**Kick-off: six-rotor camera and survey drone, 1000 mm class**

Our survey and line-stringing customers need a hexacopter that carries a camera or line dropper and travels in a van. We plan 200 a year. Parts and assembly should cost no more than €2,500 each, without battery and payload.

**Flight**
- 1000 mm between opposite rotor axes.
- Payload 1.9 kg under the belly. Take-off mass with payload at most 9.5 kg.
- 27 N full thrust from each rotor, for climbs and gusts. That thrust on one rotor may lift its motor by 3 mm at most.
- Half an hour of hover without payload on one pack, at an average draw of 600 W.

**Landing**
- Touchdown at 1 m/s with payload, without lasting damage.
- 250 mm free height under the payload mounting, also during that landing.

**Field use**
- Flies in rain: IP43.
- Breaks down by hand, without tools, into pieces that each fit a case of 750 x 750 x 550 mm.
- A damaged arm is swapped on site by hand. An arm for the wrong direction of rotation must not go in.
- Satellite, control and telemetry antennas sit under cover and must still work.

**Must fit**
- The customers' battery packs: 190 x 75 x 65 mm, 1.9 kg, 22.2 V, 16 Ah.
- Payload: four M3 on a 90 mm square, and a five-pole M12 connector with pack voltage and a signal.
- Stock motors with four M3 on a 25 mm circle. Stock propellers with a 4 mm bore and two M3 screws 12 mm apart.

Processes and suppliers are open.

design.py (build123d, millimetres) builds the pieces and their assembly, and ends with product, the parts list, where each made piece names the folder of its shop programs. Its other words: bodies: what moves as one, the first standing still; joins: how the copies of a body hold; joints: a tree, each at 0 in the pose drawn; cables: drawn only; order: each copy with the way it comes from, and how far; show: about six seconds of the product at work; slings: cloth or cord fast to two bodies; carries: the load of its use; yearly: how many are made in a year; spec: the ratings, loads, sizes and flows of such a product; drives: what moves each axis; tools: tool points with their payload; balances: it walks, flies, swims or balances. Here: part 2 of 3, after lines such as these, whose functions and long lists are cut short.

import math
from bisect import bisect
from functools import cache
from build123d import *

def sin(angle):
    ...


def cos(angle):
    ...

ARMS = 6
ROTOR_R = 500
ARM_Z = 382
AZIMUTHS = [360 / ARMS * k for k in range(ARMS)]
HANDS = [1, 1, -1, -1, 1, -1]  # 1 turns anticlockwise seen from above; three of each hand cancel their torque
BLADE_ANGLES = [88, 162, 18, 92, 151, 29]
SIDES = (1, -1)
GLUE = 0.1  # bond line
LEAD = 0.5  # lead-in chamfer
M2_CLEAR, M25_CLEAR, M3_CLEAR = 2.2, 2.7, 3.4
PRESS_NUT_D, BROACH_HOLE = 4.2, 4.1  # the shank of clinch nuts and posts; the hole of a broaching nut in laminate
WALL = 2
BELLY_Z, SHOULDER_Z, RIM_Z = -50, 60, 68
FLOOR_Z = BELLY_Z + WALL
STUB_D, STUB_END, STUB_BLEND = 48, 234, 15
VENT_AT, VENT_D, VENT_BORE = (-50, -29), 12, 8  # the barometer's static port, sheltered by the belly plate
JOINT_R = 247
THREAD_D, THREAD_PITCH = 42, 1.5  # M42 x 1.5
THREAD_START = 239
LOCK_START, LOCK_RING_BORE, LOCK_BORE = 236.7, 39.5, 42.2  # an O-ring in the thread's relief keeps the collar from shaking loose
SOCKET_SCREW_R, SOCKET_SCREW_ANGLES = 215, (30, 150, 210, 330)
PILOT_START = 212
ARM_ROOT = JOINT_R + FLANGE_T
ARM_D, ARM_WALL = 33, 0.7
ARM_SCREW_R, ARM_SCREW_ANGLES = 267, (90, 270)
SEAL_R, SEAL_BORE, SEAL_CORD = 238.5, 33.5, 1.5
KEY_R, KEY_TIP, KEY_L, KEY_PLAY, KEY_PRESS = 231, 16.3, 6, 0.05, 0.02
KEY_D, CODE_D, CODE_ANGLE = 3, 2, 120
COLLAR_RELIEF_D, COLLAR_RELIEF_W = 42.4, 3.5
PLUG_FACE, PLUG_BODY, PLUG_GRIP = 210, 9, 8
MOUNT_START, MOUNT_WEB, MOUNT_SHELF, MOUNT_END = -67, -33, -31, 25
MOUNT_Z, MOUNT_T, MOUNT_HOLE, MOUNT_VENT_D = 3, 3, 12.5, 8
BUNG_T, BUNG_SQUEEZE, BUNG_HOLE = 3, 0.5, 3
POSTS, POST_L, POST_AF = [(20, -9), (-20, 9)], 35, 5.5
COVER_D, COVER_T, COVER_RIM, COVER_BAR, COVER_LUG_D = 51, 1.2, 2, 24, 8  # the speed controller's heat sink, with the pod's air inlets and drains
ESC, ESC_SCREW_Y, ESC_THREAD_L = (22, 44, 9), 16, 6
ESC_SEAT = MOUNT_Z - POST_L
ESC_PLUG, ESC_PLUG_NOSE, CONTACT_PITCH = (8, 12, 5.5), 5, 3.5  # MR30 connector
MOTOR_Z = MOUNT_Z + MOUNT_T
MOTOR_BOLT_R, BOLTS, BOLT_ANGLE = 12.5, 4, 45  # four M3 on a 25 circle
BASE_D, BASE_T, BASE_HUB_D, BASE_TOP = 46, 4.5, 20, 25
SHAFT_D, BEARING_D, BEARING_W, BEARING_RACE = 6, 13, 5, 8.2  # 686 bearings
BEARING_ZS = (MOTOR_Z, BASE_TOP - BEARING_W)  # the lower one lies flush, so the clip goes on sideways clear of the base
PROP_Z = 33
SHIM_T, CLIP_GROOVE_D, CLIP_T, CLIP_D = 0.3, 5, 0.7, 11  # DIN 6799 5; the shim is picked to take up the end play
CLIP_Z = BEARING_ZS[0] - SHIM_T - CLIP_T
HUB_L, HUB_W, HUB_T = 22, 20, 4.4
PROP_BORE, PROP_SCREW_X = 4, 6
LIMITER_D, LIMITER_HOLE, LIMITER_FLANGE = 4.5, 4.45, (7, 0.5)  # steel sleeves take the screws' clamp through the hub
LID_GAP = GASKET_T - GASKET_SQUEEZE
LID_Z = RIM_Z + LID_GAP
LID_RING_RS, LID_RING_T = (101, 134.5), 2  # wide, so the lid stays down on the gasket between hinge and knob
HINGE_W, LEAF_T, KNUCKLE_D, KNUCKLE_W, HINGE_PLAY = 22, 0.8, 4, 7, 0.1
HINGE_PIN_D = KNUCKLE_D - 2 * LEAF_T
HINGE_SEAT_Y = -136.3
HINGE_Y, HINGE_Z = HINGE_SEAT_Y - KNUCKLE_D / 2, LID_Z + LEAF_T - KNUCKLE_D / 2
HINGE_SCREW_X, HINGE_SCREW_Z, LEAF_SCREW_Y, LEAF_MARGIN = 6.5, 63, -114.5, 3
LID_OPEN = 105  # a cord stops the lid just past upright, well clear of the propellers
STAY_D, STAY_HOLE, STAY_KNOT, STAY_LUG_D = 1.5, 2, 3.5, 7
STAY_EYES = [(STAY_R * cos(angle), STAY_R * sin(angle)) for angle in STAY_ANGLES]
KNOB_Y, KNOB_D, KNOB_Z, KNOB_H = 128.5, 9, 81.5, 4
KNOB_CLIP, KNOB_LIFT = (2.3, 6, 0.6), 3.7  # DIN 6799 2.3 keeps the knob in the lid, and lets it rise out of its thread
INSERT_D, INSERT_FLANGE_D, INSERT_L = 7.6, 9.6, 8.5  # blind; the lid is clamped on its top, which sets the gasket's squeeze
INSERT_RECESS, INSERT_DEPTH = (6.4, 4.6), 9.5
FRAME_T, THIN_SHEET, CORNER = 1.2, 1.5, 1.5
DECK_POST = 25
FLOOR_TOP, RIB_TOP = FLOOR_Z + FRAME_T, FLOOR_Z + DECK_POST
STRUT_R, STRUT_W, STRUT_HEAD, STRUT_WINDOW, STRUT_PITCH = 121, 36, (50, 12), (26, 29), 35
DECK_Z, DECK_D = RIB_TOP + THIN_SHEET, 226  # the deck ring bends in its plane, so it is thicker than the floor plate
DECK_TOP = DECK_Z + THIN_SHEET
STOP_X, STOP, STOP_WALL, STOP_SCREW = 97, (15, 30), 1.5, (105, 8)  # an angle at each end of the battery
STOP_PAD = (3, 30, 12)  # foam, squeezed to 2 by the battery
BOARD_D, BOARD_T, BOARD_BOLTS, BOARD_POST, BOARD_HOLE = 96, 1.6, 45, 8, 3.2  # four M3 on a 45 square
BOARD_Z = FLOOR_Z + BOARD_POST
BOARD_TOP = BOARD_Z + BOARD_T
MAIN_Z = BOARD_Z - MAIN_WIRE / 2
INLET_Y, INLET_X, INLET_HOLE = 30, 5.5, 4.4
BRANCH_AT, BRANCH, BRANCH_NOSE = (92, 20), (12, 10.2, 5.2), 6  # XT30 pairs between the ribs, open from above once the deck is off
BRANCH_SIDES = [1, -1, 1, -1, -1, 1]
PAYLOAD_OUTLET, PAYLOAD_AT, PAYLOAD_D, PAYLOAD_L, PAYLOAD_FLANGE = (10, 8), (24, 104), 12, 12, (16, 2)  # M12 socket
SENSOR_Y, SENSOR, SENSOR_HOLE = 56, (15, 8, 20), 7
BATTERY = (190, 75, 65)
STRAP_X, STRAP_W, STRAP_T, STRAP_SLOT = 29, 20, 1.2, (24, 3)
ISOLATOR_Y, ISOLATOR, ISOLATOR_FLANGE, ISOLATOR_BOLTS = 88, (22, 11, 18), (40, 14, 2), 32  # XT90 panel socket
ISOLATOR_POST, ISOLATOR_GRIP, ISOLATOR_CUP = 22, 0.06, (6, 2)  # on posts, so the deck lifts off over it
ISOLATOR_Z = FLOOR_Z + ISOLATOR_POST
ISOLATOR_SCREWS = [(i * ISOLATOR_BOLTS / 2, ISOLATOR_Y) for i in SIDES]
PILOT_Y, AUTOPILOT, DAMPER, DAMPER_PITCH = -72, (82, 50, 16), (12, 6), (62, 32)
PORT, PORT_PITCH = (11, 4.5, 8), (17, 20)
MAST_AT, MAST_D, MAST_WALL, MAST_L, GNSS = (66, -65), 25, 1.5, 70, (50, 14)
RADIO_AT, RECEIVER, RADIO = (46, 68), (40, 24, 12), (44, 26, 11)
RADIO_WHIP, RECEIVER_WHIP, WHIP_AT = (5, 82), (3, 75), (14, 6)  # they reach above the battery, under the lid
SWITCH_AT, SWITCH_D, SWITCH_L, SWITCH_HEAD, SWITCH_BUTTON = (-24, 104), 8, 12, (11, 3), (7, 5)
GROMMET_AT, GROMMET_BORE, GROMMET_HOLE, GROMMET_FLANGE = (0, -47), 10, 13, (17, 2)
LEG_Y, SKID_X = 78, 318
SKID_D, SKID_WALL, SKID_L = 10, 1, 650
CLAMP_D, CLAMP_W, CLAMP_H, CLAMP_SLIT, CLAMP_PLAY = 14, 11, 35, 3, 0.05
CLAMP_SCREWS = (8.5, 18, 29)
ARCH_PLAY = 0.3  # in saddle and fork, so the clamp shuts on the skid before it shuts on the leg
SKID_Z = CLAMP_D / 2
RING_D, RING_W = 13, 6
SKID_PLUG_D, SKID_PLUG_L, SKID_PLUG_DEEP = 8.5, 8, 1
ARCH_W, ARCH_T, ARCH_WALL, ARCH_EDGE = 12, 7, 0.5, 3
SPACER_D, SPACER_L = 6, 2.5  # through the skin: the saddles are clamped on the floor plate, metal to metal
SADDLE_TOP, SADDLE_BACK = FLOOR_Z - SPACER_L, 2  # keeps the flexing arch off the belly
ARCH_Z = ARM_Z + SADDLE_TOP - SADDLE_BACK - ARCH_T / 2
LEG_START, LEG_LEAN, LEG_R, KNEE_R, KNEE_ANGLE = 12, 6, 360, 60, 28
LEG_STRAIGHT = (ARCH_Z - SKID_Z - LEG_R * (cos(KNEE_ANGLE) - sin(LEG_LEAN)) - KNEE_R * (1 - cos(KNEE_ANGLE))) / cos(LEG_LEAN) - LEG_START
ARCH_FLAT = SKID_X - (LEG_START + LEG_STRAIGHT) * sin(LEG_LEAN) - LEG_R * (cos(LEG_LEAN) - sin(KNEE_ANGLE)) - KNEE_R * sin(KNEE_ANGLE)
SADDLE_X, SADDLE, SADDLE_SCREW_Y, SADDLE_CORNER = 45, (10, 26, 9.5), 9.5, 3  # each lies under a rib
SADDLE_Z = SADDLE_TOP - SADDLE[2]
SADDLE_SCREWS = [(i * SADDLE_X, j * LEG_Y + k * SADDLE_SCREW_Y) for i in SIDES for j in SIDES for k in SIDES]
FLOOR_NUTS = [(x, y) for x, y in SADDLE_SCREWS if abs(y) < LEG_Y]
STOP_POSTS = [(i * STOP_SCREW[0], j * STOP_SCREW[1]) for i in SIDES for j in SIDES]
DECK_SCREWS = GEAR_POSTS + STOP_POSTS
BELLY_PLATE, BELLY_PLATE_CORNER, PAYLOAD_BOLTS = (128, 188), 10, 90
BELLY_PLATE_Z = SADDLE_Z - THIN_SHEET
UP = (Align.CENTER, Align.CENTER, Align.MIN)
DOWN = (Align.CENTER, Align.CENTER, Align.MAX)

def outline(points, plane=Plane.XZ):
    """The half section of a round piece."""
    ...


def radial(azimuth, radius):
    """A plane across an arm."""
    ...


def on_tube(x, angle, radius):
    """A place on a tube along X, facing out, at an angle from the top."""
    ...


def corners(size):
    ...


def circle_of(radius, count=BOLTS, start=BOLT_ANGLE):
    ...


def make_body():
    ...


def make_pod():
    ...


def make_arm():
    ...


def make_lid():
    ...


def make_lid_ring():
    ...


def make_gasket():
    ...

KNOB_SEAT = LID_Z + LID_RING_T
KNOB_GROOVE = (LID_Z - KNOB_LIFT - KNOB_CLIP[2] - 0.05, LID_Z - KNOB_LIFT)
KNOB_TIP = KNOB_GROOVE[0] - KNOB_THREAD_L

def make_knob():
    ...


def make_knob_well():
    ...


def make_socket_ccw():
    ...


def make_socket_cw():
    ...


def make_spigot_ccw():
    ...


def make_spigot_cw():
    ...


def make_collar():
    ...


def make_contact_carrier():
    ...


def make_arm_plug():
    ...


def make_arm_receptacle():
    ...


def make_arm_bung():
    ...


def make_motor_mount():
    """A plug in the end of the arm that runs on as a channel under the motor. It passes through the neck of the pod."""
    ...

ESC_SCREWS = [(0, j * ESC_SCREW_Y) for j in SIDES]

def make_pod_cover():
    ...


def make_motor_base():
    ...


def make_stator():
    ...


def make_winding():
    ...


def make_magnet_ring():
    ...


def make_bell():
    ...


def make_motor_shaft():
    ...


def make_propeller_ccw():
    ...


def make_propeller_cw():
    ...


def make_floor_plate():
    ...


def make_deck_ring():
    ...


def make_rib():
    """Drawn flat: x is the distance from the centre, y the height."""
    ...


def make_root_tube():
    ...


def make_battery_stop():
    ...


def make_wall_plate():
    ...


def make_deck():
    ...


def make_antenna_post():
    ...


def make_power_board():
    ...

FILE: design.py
# ================================================================ landing gear
FOOT = Pos(SKID_X, 0, SKID_Z) * Rot(0, -LEG_LEAN, 0)


def make_arch():
    with BuildPart() as arch:
        with BuildLine() as path:
            leg = Line((FOOT * Pos(0, 0, LEG_START)).position, (FOOT * Pos(0, 0, LEG_START + LEG_STRAIGHT)).position)
            knee = (ARCH_FLAT + KNEE_R * sin(KNEE_ANGLE), 0, ARCH_Z - KNEE_R * (1 - cos(KNEE_ANGLE)))
            bow = TangentArc(leg @ 1, knee, tangent=leg % 1)
            TangentArc(knee, (ARCH_FLAT, 0, ARCH_Z), tangent=bow % 1)
            Line((ARCH_FLAT, 0, ARCH_Z), (0, 0, ARCH_Z))
        with BuildSketch(Plane(FOOT).offset(LEG_START)):
            RectangleRounded(ARCH_T, ARCH_W, ARCH_EDGE)
            RectangleRounded(ARCH_T - 2 * ARCH_WALL, ARCH_W - 2 * ARCH_WALL, ARCH_EDGE - ARCH_WALL, mode=Mode.SUBTRACT)
        sweep(path=path.wire())
        with Locations(*[FOOT * Pos(0, 0, z) * Rot(0, 90, 0) for z in CLAMP_SCREWS[1:]]):
            Cylinder(M2_CLEAR / 2, 2 * ARCH_T, mode=Mode.SUBTRACT)
        mirror(about=Plane.YZ)
    return arch.part


def make_skid():
    with BuildPart() as skid:
        with BuildSketch(Plane.XZ):
            Circle(SKID_D / 2)
            Circle(SKID_D / 2 - SKID_WALL, mode=Mode.SUBTRACT)
        extrude(amount=SKID_L / 2, both=True)
    return skid.part


def clamp_outline():
    with BuildSketch() as side:
        Circle(CLAMP_D / 2)
        Rectangle(CLAMP_W, CLAMP_H, align=(Align.CENTER, Align.MIN))
        fillet([v for v in side.vertices() if 0 < v.Y < CLAMP_D], 4)
    return side.sketch


def make_skid_clamp():
    """Drawn lying: the skid runs along Z, the leg along Y."""
    with BuildPart() as clamp:
        with BuildSketch():
            add(clamp_outline())
            Circle((SKID_D + CLAMP_PLAY) / 2, mode=Mode.SUBTRACT)
            Rectangle(CLAMP_SLIT, CLAMP_H, align=(Align.CENTER, Align.MIN), mode=Mode.SUBTRACT)
            with Locations((0, LEG_START - CORNER)):
                RectangleRounded(ARCH_T + ARCH_PLAY, CLAMP_H, CORNER, align=(Align.CENTER, Align.MIN), mode=Mode.SUBTRACT)
        extrude(amount=ARCH_W / 2, both=True)
        with Locations(*[Pos(0, y) * Rot(0, 90, 0) for y in CLAMP_SCREWS]):
            Hole(M2_CLEAR / 2)
    return clamp.part


def make_skid_ring():
    with BuildPart() as ring:
        with BuildSketch():
            Circle(RING_D / 2)
            Circle(SKID_D / 2 + GLUE / 2, mode=Mode.SUBTRACT)
        extrude(amount=RING_W)
    return ring.part


def make_saddle():
    with BuildPart() as saddle:
        with BuildSketch():
            RectangleRounded(*SADDLE[:2], SADDLE_CORNER)
            with Locations(*[(0, j * SADDLE_SCREW_Y) for j in SIDES]):
                Circle(M3_CLEAR / 2, mode=Mode.SUBTRACT)
        extrude(amount=SADDLE[2])
        Box(2 * SADDLE[0], ARCH_W + ARCH_PLAY, SADDLE[2] - SADDLE_BACK, align=UP, mode=Mode.SUBTRACT)
    return saddle.part


def make_belly_plate():
    with BuildPart() as plate:
        with BuildSketch():
            RectangleRounded(*BELLY_PLATE, BELLY_PLATE_CORNER)
            with Locations(*SADDLE_SCREWS):
                Circle(M3_CLEAR / 2, mode=Mode.SUBTRACT)
            with Locations(*corners(PAYLOAD_BOLTS)):
                Circle(BROACH_HOLE / 2, mode=Mode.SUBTRACT)
        extrude(amount=THIN_SHEET)
    return plate.part


# ================================================================ bought parts
HEADS = {"button": {2: (3.5, 1.3), 2.5: (4.7, 1.4), 3: (5.7, 1.65)}, "cap": {2: (3.8, 2)}, "sunk": {3: (6.72, 1.86)}}


def screw(kind, d, length):
    head_d, head_h = HEADS[kind][d]
    tip = [(0, -length), (0.38 * d, -length), (d / 2, 0.12 * d - length)]
    head = {"button": [(d / 2, 0), (head_d / 2, 0), (head_d / 2, 0.15 * head_h), (0.45 * head_d, 0.4 * head_h), (0.2 * head_d, head_h), (0, head_h)],
            "cap": [(d / 2, 0), (head_d / 2, 0), (head_d / 2, 0.9 * head_h), (0.46 * head_d, head_h), (0, head_h)],
            "sunk": [(d / 2, -head_h), (head_d / 2, 0), (0, 0)]}[kind]
    with BuildPart() as part:
        revolve(outline(tip + head), Axis.Z)
        with BuildSketch(Plane.XY.offset(head[-1][1])):
            RegularPolygon(0.3 * d, 6, major_radius=False)
        extrude(amount=-0.55 * head_h, mode=Mode.SUBTRACT)
    return part.part


def hexagon(across_flats, length, bore):
    """A nut or a threaded post."""
    with BuildPart() as part:
        with BuildSketch():
            RegularPolygon(across_flats / 2, 6, major_radius=False)
            Circle(bore / 2, mode=Mode.SUBTRACT)
        extrude(amount=length)
    return part.part


def bush(bore, *steps):
    """A round part of steps (diameter, from, to)."""
    with BuildPart() as part:
        for d, start, end in steps:
            with Locations((0, 0, start)):
                Cylinder(d / 2, end - start, align=UP)
        if bore:
            Hole(bore / 2)
    return part.part


def make_o_ring(bore):
    with BuildPart() as ring:
        Torus((bore + SEAL_CORD) / 2, SEAL_CORD / 2)
    return ring.part


def make_grommet():
    wide, thick = GROMMET_FLANGE
    return bush(GROMMET_BORE, (wide, -thick, 0), (GROMMET_HOLE, 0, THIN_SHEET), (wide, THIN_SHEET, THIN_SHEET + thick))


def make_clip(groove, outside, thick):
    with BuildPart() as clip:
        with BuildSketch():
            Circle(outside / 2)
            Circle(groove / 2, mode=Mode.SUBTRACT)
            Rectangle(outside, 0.82 * groove, align=(Align.MIN, Align.CENTER), mode=Mode.SUBTRACT)
        extrude(amount=thick)
    return clip.part


def make_lid_stay():
    """A cord knotted above both eyes. It hangs in a loop, and is taut when the lid has opened so far."""
    upper, lower = Vector(*STAY_EYES[0], KNOB_SEAT), Vector(*STAY_EYES[1], RIM_Z)
    opened = (Pos(0, HINGE_Y, HINGE_Z) * Rot(LID_OPEN, 0, 0) * Pos(upper - Vector(0, HINGE_Y, HINGE_Z))).position
    bend = math.dist(*STAY_EYES) / 2
    low = (KNOB_SEAT + RIM_Z + math.pi * bend - (opened - lower).length) / 2
    with BuildPart() as stay:
        with BuildLine() as path:
            down = Line(upper, (*STAY_EYES[0], low))
            TangentArc(down @ 1, (*STAY_EYES[1], low), tangent=down % 1)
            Line((*STAY_EYES[1], low), lower)
        with BuildSketch(Plane(upper)):
            Circle(STAY_D / 2)
        sweep(path=path.wire())
        with Locations(upper, lower):
            Cylinder(STAY_KNOT / 2, STAY_KNOT / 2, align=UP)
    return stay.part


def case(size, corner=3, edge=1):
    """The housing of an electronic unit."""
    with BuildPart() as part:
        with BuildSketch():
            RectangleRounded(size[0], size[1], corner)
        extrude(amount=size[2])
        chamfer(part.edges().group_by(Axis.Z)[-1], edge)
    return part.part


def plug_along_x(size, nose):
    """A keyed plug whose nose points to -x."""
    with BuildPart() as plug:
        Box(*size, align=(Align.MIN, Align.CENTER, Align.CENTER))
        extrude(keyed_nose(size, ISOLATOR_GRIP), -nose)
    return plug.part


def keyed_nose(size, grip=0.0):
    with BuildSketch(Plane.YZ) as nose:
        Rectangle(size[1] - 2 + grip, size[2] - 1.6 + grip)
        chamfer(nose.vertices().group_by(Axis.X)[0], 1)
    return nose.sketch


def make_branch_socket():
    with BuildPart() as socket:
        Box(*BRANCH, align=(Align.MAX, Align.CENTER, Align.CENTER))
        extrude(keyed_nose(BRANCH), -BRANCH_NOSE - LEAD, mode=Mode.SUBTRACT)
    return socket.part


ESC_PORTS = [Rot(0, 0, turn) * Pos(ESC[0] / 2, 0, ESC[2] / 2) for turn in (0, 180)]  # supply and signal; phases


def make_speed_controller():
    with BuildPart() as unit:
        add(case(ESC))
        for place in ESC_PORTS:
            extrude(place * keyed_nose(ESC_PLUG), -ESC_PLUG_NOSE - LEAD, mode=Mode.SUBTRACT)
        with Locations(*ESC_SCREWS):
            Cylinder(3 / 2, ESC_THREAD_L, align=UP, mode=Mode.SUBTRACT)
    return unit.part


def make_radio(size, whip, sides):
    with BuildPart() as unit:
        add(case(size))
        with Locations(*[(i * WHIP_AT[0], WHIP_AT[1], size[2]) for i in sides]):
            Cylinder(whip[0] / 2, whip[1], align=UP)
    return unit.part


def make_autopilot():
    with BuildPart() as unit:
        add(case(AUTOPILOT, 6, 2))
        with Locations((0, 0, AUTOPILOT[2])), GridLocations(*PORT_PITCH, 4, 2):  # keyed sockets
            Box(*PORT, mode=Mode.SUBTRACT)
    return unit.part


def make_gnss():
    with BuildPart() as unit:
        Cylinder(GNSS[0] / 2, GNSS[1], align=UP)
        fillet(unit.edges().group_by(Axis.Z)[-1], GNSS[1] / 2)
    return unit.part


def make_battery_pad():
    with BuildPart() as pad:
        Box(*STOP_PAD, align=(Align.MAX, Align.CENTER, Align.MAX))
    return pad.part


def make_battery():
    with BuildPart() as pack:
        Box(*BATTERY, align=UP)
        fillet(pack.edges().filter_by(Axis.X), 4)
    return pack.part


def make_strap():
    """A loop round the battery and the deck."""
    high = BATTERY[2] + THIN_SHEET
    with BuildPart() as strap:
        with BuildSketch(Plane.YZ):
            with Locations((0, high / 2 - THIN_SHEET)):
                RectangleRounded(BATTERY[1] + 2 * STRAP_T, high + 2 * STRAP_T, STRAP_T + LEAD)
                RectangleRounded(BATTERY[1], high, LEAD, mode=Mode.SUBTRACT)
        extrude(amount=STRAP_W / 2, both=True)
    return strap.part


def make_isolator_socket():
    with BuildPart() as socket:
        add(case(ISOLATOR_FLANGE, 2, LEAD))
        add(case(ISOLATOR, 2, LEAD))
        with Locations((0, 0, ISOLATOR[2])):
            Box(ISOLATOR[0] - 2, ISOLATOR[1] - 2, ISOLATOR[2] / 2, align=DOWN, mode=Mode.SUBTRACT)
        with GridLocations(2 * INLET_X, 0, 2, 1):
            Cylinder(ISOLATOR_CUP[0] / 2, ISOLATOR_CUP[1], align=DOWN)
        with GridLocations(ISOLATOR_BOLTS, 0, 2, 1):
            Hole(BOARD_HOLE / 2)
    return socket.part


def make_isolator_plug():
    with BuildPart() as plug:
        add(case(ISOLATOR, 2, LEAD))
        Box(ISOLATOR[0] - 2 + ISOLATOR_GRIP, ISOLATOR[1] - 2 + ISOLATOR_GRIP, ISOLATOR[2] / 2 - LEAD, align=DOWN)
    return plug.part


def make_current_sensor():
    with BuildPart() as sensor:
        add(case(SENSOR, 1.5))
        with Locations(Pos(0, 0, MAIN_Z - FLOOR_Z) * Rot(90, 0, 0)):
            Hole(SENSOR_HOLE / 2)
    return sensor.part


def make_knob_insert():
    with BuildPart() as insert:
        add(bush(0, (INSERT_D, -INSERT_L, LID_GAP), (INSERT_FLANGE_D, -WALL - 1, -WALL)))
        with Locations((0, 0, LID_GAP)):
            CounterBoreHole(3 / 2, INSERT_RECESS[0] / 2, INSERT_RECESS[1], INSERT_DEPTH)
    return insert.part


def make_hinge_fixed():
    """The leaf on the body, with the middle knuckle and the pin. The hinge's axis is X."""
    drop = HINGE_Z - HINGE_SCREW_Z
    with BuildPart() as leaf:
        with BuildSketch(Plane.XZ.offset(-KNUCKLE_D / 2)):
            Rectangle(HINGE_W, drop + LEAF_MARGIN - LEAD, align=(Align.CENTER, Align.MAX))
            with Locations(*[(i * HINGE_SCREW_X, -drop) for i in SIDES]):
                Circle(M2_CLEAR / 2, mode=Mode.SUBTRACT)
        extrude(amount=LEAF_T)
        Cylinder(KNUCKLE_D / 2 + HINGE_PLAY, HINGE_W, rotation=(0, 90, 0), mode=Mode.SUBTRACT)
        with BuildSketch(Plane.YZ):
            Circle(KNUCKLE_D / 2)
            with Locations((KNUCKLE_D / 2, 0)):
                Rectangle(LEAF_T, KNUCKLE_D, align=Align.MAX)
        extrude(amount=KNUCKLE_W / 2, both=True)
        Cylinder(HINGE_PIN_D / 2, HINGE_W, rotation=(0, 90, 0))
    return leaf.part


def make_hinge_moving():
    reach = LEAF_SCREW_Y - HINGE_Y
    with BuildPart() as leaf:
        with BuildSketch(Plane.YZ):
            Circle(KNUCKLE_D / 2)
            with Locations((0, KNUCKLE_D / 2)):
                Rectangle(reach + LEAF_MARGIN, LEAF_T, align=(Align.MIN, Align.MAX))
            Circle((HINGE_PIN_D + HINGE_PLAY / 2) / 2, mode=Mode.SUBTRACT)
        extrude(amount=HINGE_W / 2, both=True)
        Box(KNUCKLE_W + HINGE_PLAY, KNUCKLE_D + 2 * HINGE_PLAY, 2 * KNUCKLE_D, mode=Mode.SUBTRACT)
        with Locations(*[(i * HINGE_SCREW_X, reach) for i in SIDES]):
            Hole(M2_CLEAR / 2)
    return leaf.part


# ================================================================ places
DATUM = Pos(0, 0, ARM_Z)
FLIP = Rot(180, 0, 0)
OUTWARD = Location(Plane.YZ)  # a piece's Z along the arm, its Y up
ARM_PLACES = [DATUM * Rot(0, 0, azimuth) for azimuth in AZIMUTHS]
POD_PLACES = [arm * Pos(ROTOR_R, 0, 0) for arm in ARM_PLACES]
ROTOR_PLACES = [pod * Rot(0, 0, angle - azimuth) for pod, angle, azimuth in zip(POD_PLACES, BLADE_ANGLES, AZIMUTHS)]
FOOT_PLACES = [Rot(0, 0, turn) * Pos(0, j * LEG_Y, 0) * FOOT for turn in (0, 180) for j in SIDES]
BRANCH_PLACES = [arm * Pos(BRANCH_AT[0], side * BRANCH_AT[1], FLOOR_Z + BRANCH[2] / 2) for arm, side in zip(ARM_PLACES, BRANCH_SIDES)]
HINGE_PLACE = DATUM * Pos(0, HINGE_Y, HINGE_Z)
AUTOPILOT_Z = DECK_TOP + DAMPER[1]

if __name__ == "__main__":
    arm, pod, pod_cover, collar, carrier = make_arm(), make_pod(), make_pod_cover(), make_collar(), make_contact_carrier()
    socket_ccw, socket_cw, spigot_ccw, spigot_cw = make_socket_ccw(), make_socket_cw(), make_spigot_ccw(), make_spigot_cw()
    arm_plug, receptacle, bung, o_ring, lock_ring = make_arm_plug(), make_arm_receptacle(), make_arm_bung(), make_o_ring(SEAL_BORE), make_o_ring(LOCK_RING_BORE)
    motor_mount, motor_base, stator, winding = make_motor_mount(), make_motor_base(), make_stator(), make_winding()
    bell, magnet_ring, shaft, clip = make_bell(), make_magnet_ring(), make_motor_shaft(), make_clip(CLIP_GROOVE_D, CLIP_D, CLIP_T)
    propeller_ccw, propeller_cw = make_propeller_ccw(), make_propeller_cw()
    rib, root_tube, wall_plate, strap, battery_stop, battery_pad = make_rib(), make_root_tube(), make_wall_plate(), make_strap(), make_battery_stop(), make_battery_pad()
    arch, skid, skid_clamp, skid_ring, saddle = make_arch(), make_skid(), make_skid_clamp(), make_skid_ring(), make_saddle()
    key, coding_pin, post, controller = bush(0, (KEY_D, 0, KEY_L)), bush(0, (CODE_D, 0, KEY_L)), hexagon(POST_AF, POST_L, 3), make_speed_controller()
    controller_plug, branch_plug, branch_socket = plug_along_x(ESC_PLUG, ESC_PLUG_NOSE), plug_along_x(BRANCH, BRANCH_NOSE), make_branch_socket()
    limiter = bush(BOARD_HOLE, (LIMITER_D, -HUB_T, 0), (LIMITER_FLANGE[0], 0, LIMITER_FLANGE[1]))
    deck_post, spacer = bush(3, (PRESS_NUT_D, 0, DECK_POST)), bush(BOARD_HOLE, (SPACER_D, 0, SPACER_L))
    outer_ring, inner_ring = bush(BEARING_RACE + 0.1, (BEARING_D, 0, BEARING_W)), bush(SHAFT_D, (BEARING_RACE, 0, BEARING_W))
    shim, skid_plug, damper = bush(SHAFT_D + 0.1, (8, 0, SHIM_T)), bush(0, (SKID_PLUG_D, 0, SKID_PLUG_L)), bush(0, (DAMPER[0], 0, DAMPER[1]))
    press_nut, board_post, socket_post = bush(3, (6.3, 0, 1.5), (PRESS_NUT_D, -0.9, 0)), bush(3, (PRESS_NUT_D, 0, BOARD_POST)), bush(3, (PRESS_NUT_D, 0, ISOLATOR_POST))
    sleeve_screw, sunk_screw, short_screw = screw("button", 2.5, 5), screw("sunk", 3, 8), screw("button", 3, 6)
    deck_screw, prop_screw, saddle_screw = screw("button", 3, 8), screw("button", 3, 10), screw("button", 3, 20)
    hinge_screw, leaf_screw, clamp_screw, small_nut = screw("button", 2, 5), screw("cap", 2, 6), screw("cap", 2, 14), hexagon(4, 1.6, 2)

    assembly = Compound(children=[
        DATUM * make_body(),  # Body-1
        DATUM * Pos(0, 0, RIM_Z) * make_gasket(),  # Gasket-1
        DATUM * Pos(0, KNOB_Y, RIM_Z) * make_knob_insert(),  # Knob insert-1
        DATUM * Pos(*VENT_AT, BELLY_Z) * bush(VENT_BORE, (VENT_D, 0, 6), (VENT_D + 4, -2, 0)),  # Vent-1
        DATUM * make_lid(),  # Lid-1
        DATUM * Pos(0, 0, LID_Z) * make_lid_ring(),  # Lid ring-1
        DATUM * Pos(0, KNOB_Y, KNOB_SEAT) * make_knob_well(),  # Knob well-1
        DATUM * Pos(0, KNOB_Y, 0) * make_knob(),  # Knob-1
        DATUM * Pos(0, KNOB_Y, KNOB_GROOVE[0]) * make_clip(*KNOB_CLIP),  # Knob clip-1
        DATUM * make_lid_stay(),  # Lid stay-1
        HINGE_PLACE * make_hinge_fixed(),  # Hinge fixed leaf-1
        HINGE_PLACE * make_hinge_moving(),  # Hinge moving leaf-1
        *[DATUM * Pos(i * HINGE_SCREW_X, HINGE_SEAT_Y - LEAF_T, HINGE_SCREW_Z) * Rot(90, 0, 0) * hinge_screw for i in SIDES],  # Hinge screw
        *[DATUM * Pos(i * HINGE_SCREW_X, LEAF_SCREW_Y, LID_Z + LID_RING_T) * leaf_screw for i in SIDES],  # Leaf screw
        *[DATUM * Pos(i * HINGE_SCREW_X, HINGE_SEAT_Y + WALL, HINGE_SCREW_Z) * Rot(-90, 0, 0) * small_nut for i in SIDES],  # Hinge nut
        *[DATUM * Pos(i * HINGE_SCREW_X, LEAF_SCREW_Y, LID_Z) * FLIP * small_nut for i in SIDES],  # Hinge nut

        *[DATUM * Pos(x, y, SADDLE_TOP) * spacer for x, y in SADDLE_SCREWS],  # Saddle spacer
        DATUM * Pos(0, 0, FLOOR_Z) * make_floor_plate(),  # Floor plate-1
        *[DATUM * Pos(x, y, FLOOR_TOP) * press_nut for x, y in FLOOR_NUTS],  # Floor nut
        *[DATUM * Pos(x, y, FLOOR_Z) * deck_post for x, y in DECK_SCREWS],  # Deck post
        *[place * Rot(90, 0, 0) * Pos(0, 0, -THIN_SHEET / 2) * rib for place in ARM_PLACES],  # Rib
        *[place * root_tube for place in ARM_PLACES],  # Root tube
        *[DATUM * Location(radial(azimuth + 180 / ARMS, STRUT_R)) * Pos(0, FLOOR_Z) * wall_plate for azimuth in AZIMUTHS],  # Wall plate
        DATUM * Pos(0, 0, RIB_TOP) * make_deck_ring(),  # Deck ring-1
        DATUM * Pos(0, 0, DECK_Z) * make_deck(),  # Deck-1
        *[DATUM * Rot(0, 0, turn) * Pos(STOP_X, 0, DECK_TOP) * battery_stop for turn in (0, 180)],  # Battery stop
        *[DATUM * Rot(0, 0, turn) * Pos(STOP_X, 0, DECK_TOP + STOP[0]) * battery_pad for turn in (0, 180)],  # Battery pad
        *[DATUM * Pos(x, y, DECK_TOP + STOP_WALL * ((x, y) in STOP_POSTS)) * deck_screw for x, y in DECK_SCREWS],  # Deck screw

        *[DATUM * Pos(x, y, FLOOR_Z) * board_post for x, y in corners(BOARD_BOLTS)],  # Board post
        DATUM * Pos(0, 0, BOARD_Z) * make_power_board(),  # Power board-1
        *[DATUM * Pos(x, y, BOARD_TOP) * short_screw for x, y in corners(BOARD_BOLTS)],  # Board screw
        DATUM * Pos(INLET_X, SENSOR_Y, FLOOR_Z) * make_current_sensor(),  # Current sensor-1
        *[place * branch_socket for place in BRANCH_PLACES],  # Branch socket
        *[place * branch_plug for place in BRANCH_PLACES],  # Branch plug
        DATUM * Pos(*PAYLOAD_AT, BELLY_Z) * bush(0, (PAYLOAD_D, -PAYLOAD_L, PAYLOAD_L), (PAYLOAD_FLANGE[0], -PAYLOAD_FLANGE[1], 0)),  # Payload socket-1
        DATUM * Pos(0, 0, DECK_TOP) * make_battery(),  # Battery-1
        *[DATUM * Pos(i * STRAP_X, 0, DECK_TOP) * strap for i in SIDES],  # Battery strap
        *[DATUM * Pos(x, y, FLOOR_Z) * socket_post for x, y in ISOLATOR_SCREWS],  # Battery socket post
        DATUM * Pos(0, ISOLATOR_Y, ISOLATOR_Z) * make_isolator_socket(),  # Battery socket-1
        *[DATUM * Pos(x, y, ISOLATOR_Z + ISOLATOR_FLANGE[2]) * short_screw for x, y in ISOLATOR_SCREWS],  # Battery socket screw
        DATUM * Pos(0, ISOLATOR_Y, ISOLATOR_Z + ISOLATOR[2]) * make_isolator_plug(),  # Battery plug-1
        *[DATUM * Pos(i * DAMPER_PITCH[0] / 2, PILOT_Y + j * DAMPER_PITCH[1] / 2, DECK_TOP) * damper for i in SIDES for j in SIDES],  # Damper
        DATUM * Pos(0, PILOT_Y, AUTOPILOT_Z) * make_autopilot(),  # Flight controller-1
        DATUM * Pos(*MAST_AT, DECK_TOP) * make_antenna_post(),  # Antenna post-1
        DATUM * Pos(*GROMMET_AT, DECK_Z) * make_grommet(),  # Grommet-1
        DATUM * Pos(*MAST_AT, DECK_TOP + MAST_L) * make_gnss(),  # Satellite receiver-1
        DATUM * Pos(*RADIO_AT, DECK_TOP) * make_radio(RADIO, RADIO_WHIP, SIDES[:1]),  # Telemetry radio-1
        DATUM * Pos(-RADIO_AT[0], RADIO_AT[1], DECK_TOP) * make_radio(RECEIVER, RECEIVER_WHIP, SIDES),  # Control receiver-1
        DATUM * Pos(*SWITCH_AT, BELLY_Z) * bush(0, (SWITCH_D, 0, SWITCH_L), *[(d, -high, 0) for d, high in (SWITCH_HEAD, SWITCH_BUTTON)]),  # Arming switch-1

        *[place * socket_ccw for place, hand in zip(ARM_PLACES, HANDS) if hand > 0],  # Socket CCW
        *[place * socket_cw for place, hand in zip(ARM_PLACES, HANDS) if hand < 0],  # Socket CW

        *[place * on_tube(SOCKET_SCREW_R, angle, STUB_D / 2) * sleeve_screw for place in ARM_PLACES for angle in SOCKET_SCREW_ANGLES],  # Socket screw
        *[place * Pos(PILOT_START, 0, 0) * OUTWARD * carrier for place in ARM_PLACES],  # Contact carrier
        *[place * Pos(PLUG_FACE, 0, 0) * OUTWARD * receptacle for place in ARM_PLACES],  # Arm receptacle
        *[place * Pos(PLUG_FACE, 0, 0) * OUTWARD * arm_plug for place in ARM_PLACES],  # Arm plug
        *[place * spigot_ccw for place, hand in zip(ARM_PLACES, HANDS) if hand > 0],  # Spigot CCW
        *[place * spigot_cw for place, hand in zip(ARM_PLACES, HANDS) if hand < 0],  # Spigot CW
        *[place * Pos(SEAL_R, 0, 0) * OUTWARD * o_ring for place in ARM_PLACES],  # O-ring
        *[place * Pos((LOCK_START + THREAD_START) / 2, 0, 0) * OUTWARD * lock_ring for place in ARM_PLACES],  # Collar O-ring
        *[place * on_tube(KEY_R, 0, KEY_TIP) * key for place in ARM_PLACES],  # Key
        *[place * on_tube(KEY_R, hand * CODE_ANGLE, KEY_TIP) * coding_pin for place, hand in zip(ARM_PLACES, HANDS)],  # Coding pin
        *[place * collar for place in ARM_PLACES],  # Collar
        *[place * arm for place in ARM_PLACES],  # Arm
        *[place * on_tube(ARM_SCREW_R, angle, ARM_D / 2) * sleeve_screw for place in ARM_PLACES for angle in ARM_SCREW_ANGLES],  # Arm screw
        *[place * Pos(MOUNT_WEB - BUNG_T, 0, 0) * OUTWARD * bung for place in POD_PLACES],  # Arm bung

        *[place * pod for place in POD_PLACES],  # Pod
        *[place * motor_mount for place in POD_PLACES],  # Motor mount
        *[place * Pos(x, y, MOUNT_Z) * FLIP * sunk_screw for place in POD_PLACES for x, y in circle_of(MOTOR_BOLT_R)],  # Motor screw
        *[place * Pos(x, y, ESC_SEAT) * post for place in POD_PLACES for x, y in POSTS],  # Cover post
        *[place * Pos(x, y, MOTOR_Z) * sunk_screw for place in POD_PLACES for x, y in POSTS],  # Post screw
        *[place * Pos(0, 0, ESC_SEAT - COVER_T) * pod_cover for place in POD_PLACES],  # Pod cover
        *[place * Pos(x, y, ESC_SEAT - COVER_T) * FLIP * short_screw for place in POD_PLACES for x, y in POSTS],  # Pod screw
        *[place * Pos(0, 0, ESC_SEAT) * controller for place in POD_PLACES],  # Speed controller
        *[place * Pos(x, y, ESC_SEAT - COVER_T) * FLIP * short_screw for place in POD_PLACES for x, y in ESC_SCREWS],  # Controller screw
        *[place * Pos(0, 0, ESC_SEAT) * end * controller_plug for place in POD_PLACES for end in ESC_PORTS],  # Controller plug
        *[place * motor_base for place in POD_PLACES],  # Motor base
        *[place * stator for place in POD_PLACES],  # Stator
        *[place * winding for place in POD_PLACES],  # Winding
        *[place * Pos(0, 0, z) * outer_ring for place in POD_PLACES for z in BEARING_ZS],  # Bearing outer ring
        *[place * Pos(0, 0, z) * inner_ring for place in ROTOR_PLACES for z in BEARING_ZS],  # Bearing inner ring
        *[place * bell for place in ROTOR_PLACES],  # Bell
        *[place * magnet_ring for place in ROTOR_PLACES],  # Magnet ring
        *[place * shaft for place in ROTOR_PLACES],  # Motor shaft
        *[place * Pos(0, 0, CLIP_Z + CLIP_T) * shim for place in ROTOR_PLACES],  # Shim
        *[place * Pos(0, 0, CLIP_Z) * clip for place in ROTOR_PLACES],  # Shaft clip
        *[place * Pos(0, 0, PROP_Z) * propeller_ccw for place, hand in zip(ROTOR_PLACES, HANDS) if hand > 0],  # Propeller CCW
        *[place * Pos(0, 0, PROP_Z) * propeller_cw for place, hand in zip(ROTOR_PLACES, HANDS) if hand < 0],  # Propeller CW
        *[place * Pos(i * PROP_SCREW_X, 0, PROP_Z + HUB_T) * limiter for place in ROTOR_PLACES for i in SIDES],  # Propeller sleeve
        *[place * Pos(i * PROP_SCREW_X, 0, PROP_Z + HUB_T + LIMITER_FLANGE[1]) * prop_screw for place in ROTOR_PLACES for i in SIDES],  # Propeller screw

        *[Pos(0, j * LEG_Y, 0) * arch for j in SIDES],  # Arch
        *[DATUM * Pos(i * SADDLE_X, j * LEG_Y, SADDLE_Z) * saddle for i in SIDES for j in SIDES],  # Saddle
        DATUM * Pos(0, 0, BELLY_PLATE_Z) * make_belly_plate(),  # Belly plate-1
        *[DATUM * Pos(x, y, SADDLE_Z) * press_nut for x, y in corners(PAYLOAD_BOLTS)],  # Payload nut
        *[DATUM * Pos(x, y, BELLY_PLATE_Z) * FLIP * saddle_screw for x, y in SADDLE_SCREWS],  # Saddle screw
        *[Pos(i * SKID_X, 0, SKID_Z) * skid for i in SIDES],  # Skid
        *[place * Rot(90, 0, 0) * skid_clamp for place in FOOT_PLACES],  # Skid clamp
        *[place * Pos(CLAMP_W / 2, 0, z) * Rot(0, 90, 0) * clamp_screw for place in FOOT_PLACES for z in CLAMP_SCREWS],  # Clamp screw
        *[place * Pos(-CLAMP_W / 2, 0, z) * Rot(0, -90, 0) * small_nut for place in FOOT_PLACES for z in CLAMP_SCREWS],  # Clamp nut
        *[Rot(0, 0, turn) * Pos(SKID_X, j * (LEG_Y - ARCH_W / 2), SKID_Z) * Rot(90 * j, 0, 0) * skid_ring for turn in (0, 180) for j in SIDES],  # Skid ring
        *[Rot(0, 0, turn) * Pos(SKID_X, j * (SKID_L / 2 - SKID_PLUG_DEEP), SKID_Z) * Rot(90 * j, 0, 0) * skid_plug for turn in (0, 180) for j in SIDES],  # Skid plug
    ])


# ================================================================ the product
def at(place, x=0, y=0, z=0):
    return [round(v, 3) for v in (place * Pos(x, y, z)).position]


def way(place, x=0, y=0, z=0):
    return [round(v, 4) for v in ((place * Pos(x, y, z)).position - place.position).normalized()]


def copies(name, count, group=0):
    """The names of so many copies; with a group, those of that arm or foot."""
    return [f"{name}-{group * count + k + 1}" for k in range(count)]


def one(name, k):
    return f"{name}-{k + 1}"


def handed(name, k):
    """The copy of a piece that comes in two hands, on that arm."""
    return one(f"{name} {'CCW' if HANDS[k] > 0 else 'CW'}", HANDS[:k].count(HANDS[k]))


def put(names, direction=None, travel=30):
    names = [names] if isinstance(names, str) else names
    return {"put": names, "from": direction, "travel": travel} if direction else {"put": names}


def thread(male, d, pitch, start, end):
    return {"male": male, "d": d, "pitch": pitch, "from": list(start), "to": list(end)}


def made(folder, material, finish, **more):
    return {"folder": folder, "material": material, "finish": finish, **more}


ALUMINIUM, STRONG_ALUMINIUM, SHEET_ALUMINIUM, LAMINATE = "aluminium 6061-T6", "aluminium 7075-T6", "aluminium 5052-H32", "phenolic laminate"
ARCH_STEEL, KNOB_STEEL = "alloy steel 42CrMo4", "stainless steel 303"
WHITE, BLACK, CARBON, ANODISED, STEEL = "#eef1ef paint", "black plastic", "#202024 plastic", "#26262c anodised", "blackened steel"
HINGE = "butt hinge 22 wide with unequal leaves, stainless steel"
STATOR = "wound stator 5008, 24 slots, 340 rpm/V, 22.2 V 25 A, windings sealed in epoxy"
ABOVE, BELOW = [0, 0, 1], [0, 0, -1]
COLLAR_TURNS, KNOB_TURNS = 7.5, 7

pieces = {
    "Body": made("body", "PA6", WHITE),
    "Arm": made("arm", ALUMINIUM, WHITE),
    "Pod": made("pod", "PA6", WHITE),
    "Lid": made("lid", "PC", WHITE),
    "Lid ring": made("lid_ring", LAMINATE, "#b9cdbf plastic"),
    "Gasket": made("gasket", "foam", "grey foam"),
    "Knob well": made("knob_well", "ABS", BLACK),
    "Knob": made("knob", KNOB_STEEL, STEEL, threads=[thread(True, 3, 0.5, (0, 0, KNOB_GROOVE[0]), (0, 0, KNOB_TIP))]),
    **{f"Socket {hand}": made(f"socket_{hand.lower()}", ALUMINIUM, ANODISED, threads=[thread(True, THREAD_D, THREAD_PITCH, (THREAD_START, 0, 0), (JOINT_R, 0, 0))]) for hand in ("CCW", "CW")},
    **{f"Spigot {hand}": made(f"spigot_{hand.lower()}", ALUMINIUM, ANODISED) for hand in ("CCW", "CW")},
    "Collar": made("collar", ALUMINIUM, ANODISED, threads=[thread(False, THREAD_D, THREAD_PITCH, (THREAD_START, 0, 0), (ARM_ROOT - COLLAR_RELIEF_W, 0, 0))]),
    "Contact carrier": made("contact_carrier", LAMINATE, CARBON),
    "Arm bung": made("arm_bung", "rubber EPDM", "black rubber"),
    "Motor mount": made("motor_mount", ALUMINIUM, ANODISED),
    "Pod cover": made("pod_cover", SHEET_ALUMINIUM, ANODISED),
    "Motor base": made("motor_base", ALUMINIUM, ANODISED),
    "Bell": made("bell", ALUMINIUM, "#e0a018 anodised"),
    "Motor shaft": made("motor_shaft", "stainless steel 420", "stainless steel"),
    "Propeller CCW": made("propeller_ccw", "PA6-GF30", "#42404c plastic"),
    "Propeller CW": made("propeller_cw", "PA6-GF30", "#42404c plastic"),
    "Floor plate": made("floor_plate", SHEET_ALUMINIUM, "aluminium"),
    "Rib": made("rib", SHEET_ALUMINIUM, "aluminium"),
    "Root tube": made("root_tube", ALUMINIUM, "aluminium"),
    "Wall plate": made("wall_plate", LAMINATE, "#8b9097 plastic"),
    "Deck ring": made("deck_ring", SHEET_ALUMINIUM, "aluminium"),
    "Battery stop": made("battery_stop", "aluminium 6063-T6", "aluminium"),
    "Deck": made("deck", LAMINATE, CARBON),
    "Antenna post": made("antenna_post", "ABS", BLACK),
    "Belly plate": made("belly_plate", LAMINATE, CARBON),
    "Power board": made("power_board", "FR4", "green"),
    "Arch": made("arch", ARCH_STEEL, "#26262c paint"),
    "Skid": made("skid", STRONG_ALUMINIUM, "#3a3842 anodised"),
    "Skid clamp": made("skid_clamp", ALUMINIUM, ANODISED),
    "Skid ring": made("skid_ring", "ASA", "#f2f0e4 plastic"),
    "Saddle": made("saddle", ALUMINIUM, ANODISED),
    "Stator": {"bought": STATOR, "material": "electrical steel M270-35A", "finish": "#3c3c40 paint", "grams": 52},
    "Winding": {"bought": STATOR, "material": "copper", "finish": "#6b2a12 paint", "grams": 36},
    "Magnet ring": {"bought": "outrunner rotor ring 56 x 12, steel yoke with 28 N42SH magnets", "material": "steel", "finish": STEEL, "grams": 30},
    "Bearing outer ring": {"bought": "BEARING 686"},
    "Bearing inner ring": {"bought": "BEARING 686"},
    "Shim": {"bought": "shim ring 6 x 8 x 0.3", "material": "stainless steel", "finish": "stainless steel", "grams": 0.05},
    "Shaft clip": {"bought": "DIN6799 5"},
    "Speed controller": {"bought": "brushless speed controller 6S 40 A, potted in an aluminium case, sensorless, with two MR30 sockets", "finish": "#1c2c50 anodised", "grams": 22,
                         "threads": [thread(False, 3, 0.5, (x, y, 0), (x, y, ESC_THREAD_L)) for x, y in ESC_SCREWS]},
    "Controller plug": {"bought": "MR30 three-pole keyed plug 15 A, 30 A for seconds", "material": "PA6", "finish": "#e6b800 plastic", "grams": 1.3},
    "Branch socket": {"bought": "XT30 keyed socket 15 A, 30 A for seconds", "material": "PA6", "finish": "#e6b800 plastic", "grams": 1},
    "Branch plug": {"bought": "XT30 keyed plug 15 A, 30 A for seconds", "material": "PA6", "finish": "#e6b800 plastic", "grams": 1},
    "Payload socket": {"bought": "M12 five-pole panel socket 4 A, IP67, plastic body", "material": "PA6", "finish": BLACK, "grams": 5},
    "Propeller sleeve": {"bought": "flanged compression limiter M3 x 4.4, knurled, stainless steel", "material": "stainless steel", "finish": "stainless steel", "grams": 0.4},
    "Saddle spacer": {"bought": "round spacer 3.2 x 6 x 2.5, aluminium", "material": "aluminium", "finish": "aluminium", "grams": 0.14},
    "Lid stay": {"bought": "braided polyester cord 1.5", "material": "fabric", "finish": "black fabric", "grams": 0.3},
    "Knob clip": {"bought": "DIN6799 2.3", "finish": "stainless steel"},
    "Cover post": {"bought": "hexagon standoff M3 x 35, aluminium", "material": "aluminium", "finish": "aluminium", "grams": 1.8,
                   "threads": [thread(False, 3, 0.5, (0, 0, 0), (0, 0, POST_L))]},
    "Grommet": {"bought": "open grommet 10 x 13 x 1.5", "material": "rubber", "finish": "black rubber", "grams": 0.8},
    "Arm plug": {"bought": "MT60 three-pole keyed plug 30 A", "material": "PA6", "finish": "#e6b800 plastic", "grams": 4},
    "Arm receptacle": {"bought": "MT60 three-pole keyed receptacle 30 A", "material": "PA6", "finish": "#e6b800 plastic", "grams": 4},
    "O-ring": {"bought": "ORING 33.5x1.5"},
    "Collar O-ring": {"bought": "ORING 39.5x1.5"},
    "Key": {"bought": "ISO2338 3x6"},
    "Coding pin": {"bought": "ISO2338 2x6"},
    "Hinge fixed leaf": {"bought": HINGE, "material": "stainless steel", "finish": WHITE, "grams": 1.5},
    "Hinge moving leaf": {"bought": HINGE, "material": "stainless steel", "finish": STEEL, "grams": 4},
    "Knob insert": {"bought": "blind counterbored insert M3 for captive screws, for bonding", "material": "stainless steel", "finish": "stainless steel", "grams": 2.5,
                    "threads": [thread(False, 3, 0.5, (0, 0, LID_GAP - INSERT_RECESS[1]), (0, 0, LID_GAP - INSERT_DEPTH))]},
    "Vent": {"bought": "breather plug 12 mm with an open 0.3 mm gauze, IP43", "material": "PA6", "finish": BLACK, "grams": 1},
    "Battery": {"bought": "lithium polymer battery 6S 22.2 V 16 Ah 15 C with protection and thermistor", "finish": "#30343c plastic", "grams": 1900},
    "Current sensor": {"bought": "Hall current sensor 150 A, 5 V, through-hole", "finish": "#2050a0 plastic", "grams": 8},
    "Battery pad": {"bought": "self-adhesive foam tape 12 x 3, 30 long, with a slip film on its face", "material": "foam", "finish": "grey foam", "grams": 0.2},
    "Battery strap": {"bought": "hook-and-loop battery strap 20 x 330", "material": "fabric", "finish": "#b01818 fabric", "grams": 6},
    "Battery socket": {"bought": "XT90 panel socket 90 A, 120 A for seconds", "material": "PA6", "finish": "#e6b800 plastic", "grams": 9},
    "Battery plug": {"bought": "XT90-S anti-spark plug 90 A, 120 A for seconds", "material": "PA6", "finish": "#e6b800 plastic", "grams": 8},
    "Flight controller": {"bought": "flight controller 5 V 2.5 W with gyroscope, accelerometer and barometer", "finish": BLACK, "grams": 40},
    "Damper": {"bought": "self-adhesive damping pad 12 x 6", "material": "foam", "finish": "#4070c0 foam", "grams": 0.3},
    "Satellite receiver": {"bought": "GNSS receiver with compass 5 V 0.3 W, self-adhesive", "finish": BLACK, "grams": 32},
    "Telemetry radio": {"bought": "telemetry radio 915 MHz 5 V 0.5 W with whip antenna", "finish": "#50555c plastic", "grams": 22},
    "Control receiver": {"bought": "control receiver 2.4 GHz 5 V 0.5 W with two whip antennas", "finish": BLACK, "grams": 16},
    "Arming switch": {"bought": "arming push switch 8 mm with lamp, 5 V, IP67", "finish": "red plastic", "grams": 3},
    "Skid plug": {"bought": "ribbed rubber tube plug 8 mm", "material": "rubber", "finish": "black rubber", "grams": 0.5},
    "Board post": {"bought": "STANDOFF M3x8"},
    "Battery socket post": {"bought": "STANDOFF M3x22"},
    "Deck post": {"bought": "STANDOFF M3x25"},
    "Floor nut": {"bought": "CLINCH M3"},
    "Payload nut": {"bought": "knurled broaching nut M3 for laminates", "material": "steel", "finish": "zinc steel", "grams": 0.3, "threads": [thread(False, 3, 0.5, (0, 0, 1.5), (0, 0, -0.9))]},
    **{name: {"bought": "ISO4032 M2", "finish": STEEL} for name in ("Hinge nut", "Clamp nut")},
    **{name: {"bought": "ISO7380 M2.5x5", "finish": STEEL} for name in ("Socket screw", "Arm screw")},
    **{name: {"bought": "ISO10642 M3x8"} for name in ("Post screw", "Motor screw")},
    **{name: {"bought": "ISO7380 M3x6"} for name in ("Pod screw", "Controller screw", "Board screw", "Battery socket screw")},
    "Deck screw": {"bought": "ISO7380 M3x8"},
    "Propeller screw": {"bought": "ISO7380 M3x10", "finish": "stainless steel"},
    "Saddle screw": {"bought": "ISO7380 M3x20", "finish": STEEL},
    "Hinge screw": {"bought": "button head socket screw M2 x 5", "material": "steel", "finish": STEEL, "grams": 0.2, "threads": [thread(True, 2, 0.4, (0, 0, 0), (0, 0, -5))]},
    "Leaf screw": {"bought": "ISO4762 M2x6", "finish": STEEL},
    "Clamp screw": {"bought": "ISO4762 M2x14", "finish": STEEL},
}

# Each arm pulls out of its socket, plug and all, once its collar is off the thread; here the arms count as part of the frame
bodies = {"frame": ["Body-1"],
          "lid": ["Lid-1", "Lid ring-1", "Knob well-1", "Hinge moving leaf-1", *copies("Leaf screw", 2), *copies("Hinge nut", 2, 1)],
          "knob": ["Knob-1", "Knob clip-1"]}
joints = [{"name": "lid", "type": "hinge", "on": "frame", "moves": "lid", "at": at(HINGE_PLACE), "axis": [1, 0, 0], "range": [0, LID_OPEN], "after": {"knob": 360 * KNOB_TURNS}},
          {"name": "knob", "type": "screw", "on": "frame", "moves": "knob", "at": at(DATUM, 0, KNOB_Y, RIM_Z), "axis": ABOVE, "pitch": 0.5, "range": [0, 360 * KNOB_TURNS], "comes_out": True,
           "holds_by": ["Knob-1", "Lid ring-1"]}]
# "glue" is epoxy between metal parts and laminates, and elastic polyurethane on the primed nylon and round the arches, which rock a little in their saddles.
# Gasket, pads, dampers, sensor, branch sockets, radios and satellite receiver are on adhesive tape that peels off
# The frame and the six sockets cure together in a star jig; both halves of each arm connector are bonded while mated with a master gauge.
# Every screw and nut is set with thread locker, which also seals those that pass through the shell; it isn't listed as a join
# The clinch rings of nuts and posts and the knurls of sleeves and broaching nuts are drawn plain
joins = [["Gasket-1", "Body-1", "glue"], ["Knob insert-1", "Body-1", "glue"], ["Vent-1", "Body-1", "glue"], ["Lid ring-1", "Lid-1", "glue"], ["Floor plate-1", "Body-1", "glue"],
         ["Knob well-1", "Lid ring-1", "glue"], ["Knob well-1", "Lid-1", "glue"], ["Knob clip-1", "Knob-1", "snap"], ["Lid stay-1", "Body-1", "tie"], ["Lid stay-1", "Lid ring-1", "tie"],
         *[[name, "Body-1", "glue"] for name in ("Current sensor-1", "Arming switch-1", "Payload socket-1", *copies("Saddle spacer", 8))],
         ["Hinge fixed leaf-1", "Body-1", "glue"], ["Hinge moving leaf-1", "Lid ring-1", "glue"],  # bedded in sealant, which shuts the screw holes and the recess
         *[[name, "Floor plate-1", "press"] for name in copies("Floor nut", 4) + copies("Deck post", 8) + copies("Board post", 4) + copies("Battery socket post", 2)],
         *[[name, "Belly plate-1", "press"] for name in copies("Payload nut", 4)],
         *[[name, other, "glue"] for name in copies("Damper", 4) for other in ("Deck-1", "Flight controller-1")],
         *[[name, "Deck-1", "glue"] for name in ("Antenna post-1", "Telemetry radio-1", "Control receiver-1")],
         *[[one("Battery pad", k), one("Battery stop", k), "glue"] for k in range(2)],
         ["Satellite receiver-1", "Antenna post-1", "glue"], ["Grommet-1", "Deck-1", "snap"],
         ["Battery plug-1", "Battery socket-1", "press"],  # like the other plugs, it holds by its sprung contacts and is pulled by hand
         *[[name, other, "tie"] for name in copies("Battery strap", 2) for other in ("Battery-1", "Deck-1")]]
for k in range(4):
    joins += [[one("Skid clamp", k), one("Skid", k // 2), "clamp"], [one("Skid ring", k), one("Skid", k // 2), "glue"], [one("Skid plug", k), one("Skid", k // 2), "press"],
              [one("Saddle", k), one("Arch", k % 2), "glue"]]
drives = []
for k, (place, axis) in enumerate(zip(ARM_PLACES, POD_PLACES)):
    rotor, nut = f"rotor {k + 1}", f"collar {k + 1}"
    bodies[rotor] = [one(name, k) for name in ("Bell", "Magnet ring", "Motor shaft", "Shim", "Shaft clip")] + [handed("Propeller", k)] + [copy for name in ("Propeller sleeve", "Propeller screw", "Bearing inner ring") for copy in copies(name, 2, k)]
    bodies[nut] = [one("Collar", k)]
    joints += [{"name": rotor, "type": "hinge", "on": "frame", "moves": rotor, "at": at(axis, z=BASE_TOP), "axis": [0, 0, HANDS[k]]},
               {"name": nut, "type": "screw", "on": "frame", "moves": nut, "at": at(place, JOINT_R), "axis": way(place, 1), "pitch": THREAD_PITCH, "range": [0, 360 * COLLAR_TURNS], "comes_out": True,
                "holds_by": [one("Collar O-ring", k), one("Collar", k)]}]
    # 340 rpm/V is 0.028 N m/A: 16 A steady, 25 A for seconds. The propeller lifts 10 N at 3,850 rpm and 0.19 N m, and 27 N at 6,300 rpm and 0.51 N m.
    drives.append({"joint": rotor, "by": [one("Stator", k), one("Magnet ring", k)], "rated": 0.45, "peak": 0.7, "speed": 37800, "brake": False})
    socket, spigot, mount = handed("Socket", k), handed("Spigot", k), one("Motor mount", k)
    joins += [[one("Wall plate", k), "Body-1", "glue"], [one("Rib", k), "Floor plate-1", "glue"], [one("Rib", k), "Deck ring-1", "glue"], [one("Root tube", k), one("Rib", k), "weld"],
              [socket, one("Root tube", k), "glue"], [socket, "Body-1", "glue"], [one("Key", k), socket, "press"], [one("Coding pin", k), socket, "press"], [one("Arm receptacle", k), socket, "glue"],
              [one("Branch socket", k), "Body-1", "glue"], [one("Branch plug", k), one("Branch socket", k), "press"],
              [one("Contact carrier", k), spigot, "glue"], [one("Arm plug", k), one("Contact carrier", k), "glue"],
              [spigot, one("Arm", k), "glue"], [mount, one("Arm", k), "glue"], [one("Pod", k), mount, "glue"],
              [one("Arm bung", k), mount, "press"],  # a bead of silicone seals its rim and its leads
              *[[name, one("Speed controller", k), "press"] for name in copies("Controller plug", 2, k)],  # silicone seals each plug and its leads
              *[[name, handed("Propeller", k), "press"] for name in copies("Propeller sleeve", 2, k)], [one("Stator", k), one("Motor base", k), "glue"],
              [one("Magnet ring", k), one("Bell", k), "glue"], [one("Motor shaft", k), one("Bell", k), "press"], [one("Shaft clip", k), one("Motor shaft", k), "snap"],
              *[[name, one("Motor base", k), "press"] for name in copies("Bearing outer ring", 2, k)],
              *[[name, one("Motor shaft", k), "press"] for name in copies("Bearing inner ring", 2, k)]]  # a push fit, js5: the bell pulls off once the clip is out

# ---- Order of assembly: the shell and its frame, the electrics, the lid, the landing gear, the arms, and the propellers last
order = [put("Body-1"), {"put": ["Knob insert-1"], "path": [[0, 0, -12], [0, -20, 0], [0, 0, 30]]}, put(["Vent-1", "Arming switch-1", "Payload socket-1", *copies("Saddle spacer", 8)], BELOW),
         {"group": "floor", "steps": [put("Floor plate-1"), put(copies("Floor nut", 4), ABOVE), put(copies("Deck post", 8) + copies("Board post", 4) + copies("Battery socket post", 2), BELOW)]},
         put("@floor", ABOVE, 130)]
for k, place in enumerate(ARM_PLACES):
    order += [{"group": f"rib {k + 1}", "steps": [put(one("Rib", k)), put(one("Root tube", k), way(place, 1), 40)]},
              {"put": [f"@rib {k + 1}"], "path": [[0, 0, 2], [-94 * v for v in way(place, 1)], [0, 0, 130]]},
              {"group": f"socket {k + 1}", "steps": [put(handed("Socket", k)), put(one("Key", k), ABOVE, 15), put(one("Coding pin", k), way(place * Rot(HANDS[k] * CODE_ANGLE, 0, 0), z=1), 15),
                                                     put(one("Collar O-ring", k), way(place, 1)), put(one("Arm receptacle", k), way(place, -1))]},
              put(f"@socket {k + 1}", way(place, 1), 60),
              *[put(name, way(place * Rot(angle, 0, 0), z=1), 15) for name, angle in zip(copies("Socket screw", 4, k), SOCKET_SCREW_ANGLES)],
              {"put": [one("Wall plate", k)], "path": [[-12 * v for v in way(place * Rot(0, 0, 180 / ARMS), 1)], [0, 0, 130]]}]
order += [put("Deck ring-1", ABOVE, 110), {"put": ["Current sensor-1"], "path": [[0, -12, 0], [0, 0, 130]]},
          put(["Power board-1", "Battery socket-1", *copies("Branch socket", ARMS)], ABOVE, 130), put(copies("Board screw", 4) + copies("Battery socket screw", 2), ABOVE),
          *[{"put": [one("Branch plug", k)], "path": [[7 * v for v in way(place, 1)], [0, 0, 130]]} for k, place in enumerate(ARM_PLACES)],
          {"group": "deck", "steps": [put("Deck-1"), put(["Grommet-1", "Telemetry radio-1", "Control receiver-1", "Antenna post-1", *copies("Damper", 4)], ABOVE),
                                      put(["Flight controller-1", "Satellite receiver-1"], ABOVE), put("Battery-1", ABOVE, 110), {"put": copies("Battery strap", 2), "in_place": "threaded"}]},
          *[{"group": f"stop {k + 1}", "steps": [put(one("Battery stop", k)), put(one("Battery pad", k), [-side, 0, 0], 10)]} for k, side in enumerate(SIDES)],
          put("@deck", ABOVE, 110), put("@stop 1", ABOVE, 110), put("@stop 2", ABOVE, 110), put(copies("Deck screw", 8), ABOVE), put("Battery plug-1", ABOVE),
          put("Gasket-1", ABOVE), put(["Hinge fixed leaf-1", "Hinge moving leaf-1"], ABOVE), put(copies("Hinge screw", 2), [0, -1, 0]),
          {"put": copies("Hinge nut", 2), "path": [[0, 5, 0], [0, 0, -20], [0, 25, 0], [0, 0, 60]]},
          {"group": "lid ring", "steps": [put("Lid ring-1"), put("Knob well-1", ABOVE), put("Knob-1", ABOVE), put("Knob clip-1", [-1, 0, 0], 10)]},
          put("@lid ring", ABOVE), put(copies("Leaf screw", 2), ABOVE),
          {"put": copies("Hinge nut", 2, 1), "path": [[0, 0, -5], [0, 20, 0], [0, 0, 40]]}, {"put": ["Lid stay-1"], "in_place": "tied"}, put("Lid-1", ABOVE, 40)]
for k in range(2):
    order += [{"group": f"arch {k + 1}", "steps": [put(one("Arch", k)), put([one("Saddle", k), one("Saddle", k + 2)], ABOVE)]}, put(f"@arch {k + 1}", BELOW)]
order += [{"group": "belly", "steps": [put("Belly plate-1"), put(copies("Payload nut", 4), ABOVE)]}, put("@belly", BELOW), put(copies("Saddle screw", 8), BELOW)]
for k in range(2):
    feet, fore = FOOT_PLACES[2 * k:2 * k + 2], [way(Rot(0, 0, 180 * k), y=j) for j in SIDES]
    order += [{"group": f"skid {k + 1}", "steps": [put(one("Skid", k)), *[put(one(name, 2 * k + j), fore[j], 280) for name in ("Skid ring", "Skid clamp", "Skid plug") for j in range(2)]]},
              put(f"@skid {k + 1}", way(feet[0], z=-1), 40), put(copies("Clamp screw", 6, k), way(feet[0], 1), 20), put(copies("Clamp nut", 6, k), way(feet[0], -1), 10)]
for k, (place, rotor) in enumerate(zip(ARM_PLACES, ROTOR_PLACES)):
    bearings = list(zip(copies("Bearing outer ring", 2, k), copies("Bearing inner ring", 2, k)))
    inward, n = way(place, -1), k + 1
    order += [{"group": f"bell {n}", "steps": [put(one("Bell", k)), put(one("Motor shaft", k), ABOVE, 40), put(one("Magnet ring", k), BELOW)]},
              # The shaft is pressed into the upper bearing over a tube anvil, which backs the inner ring through the empty lower seat.
              # The lower bearing follows under a ram that bears on both its rings, with the base screwed to the press's plate and the shaft's head backed.
              {"group": f"motor {n}", "steps": [put(one("Motor base", k)), put(list(bearings[1]), ABOVE), put([one("Stator", k), one("Winding", k)], ABOVE), put(f"@bell {n}", ABOVE),
                                                put(list(bearings[0]), BELOW), put(one("Shim", k), BELOW), put(one("Shaft clip", k), way(rotor, -1), 30)]},
              {"group": f"controller {n}", "steps": [put(one("Pod cover", k)), put(one("Speed controller", k), ABOVE), put(copies("Controller screw", 2, k), BELOW),
                                                     *[put(name, way(place, side), 10) for name, side in zip(copies("Controller plug", 2, k), SIDES)]]},
              {"group": f"spigot {n}", "steps": [put(handed("Spigot", k)), put(one("O-ring", k), inward, 40), put(one("Contact carrier", k), inward), put(one("Arm plug", k), inward)]},
              {"group": f"arm {n}", "steps": [put(one("Motor mount", k)), put(one("Arm bung", k), inward, 40), put(one("Pod", k), way(place, 1), 85), put(one("Arm", k), inward),
                                              put(one("Collar", k), inward), put(f"@spigot {n}", inward, 45),
                                              *[put(name, way(place * Rot(angle, 0, 0), z=1), 15) for name, angle in zip(copies("Arm screw", 2, k), ARM_SCREW_ANGLES)],
                                              put(copies("Cover post", 2, k), BELOW, 45), put(copies("Post screw", 2, k), ABOVE), put(f"@motor {n}", ABOVE, 40),
                                              put(copies("Motor screw", 4, k), BELOW, 45), put(f"@controller {n}", BELOW), put(copies("Pod screw", 2, k), BELOW)]},
              put(f"@arm {n}", way(place, 1), 45),
              {"group": f"propeller {n}", "steps": [put(handed("Propeller", k)), put(copies("Propeller sleeve", 2, k), ABOVE)]}]
order += [*[put(f"@propeller {k + 1}", ABOVE) for k in range(ARMS)], put(copies("Propeller screw", 2 * ARMS), ABOVE)]
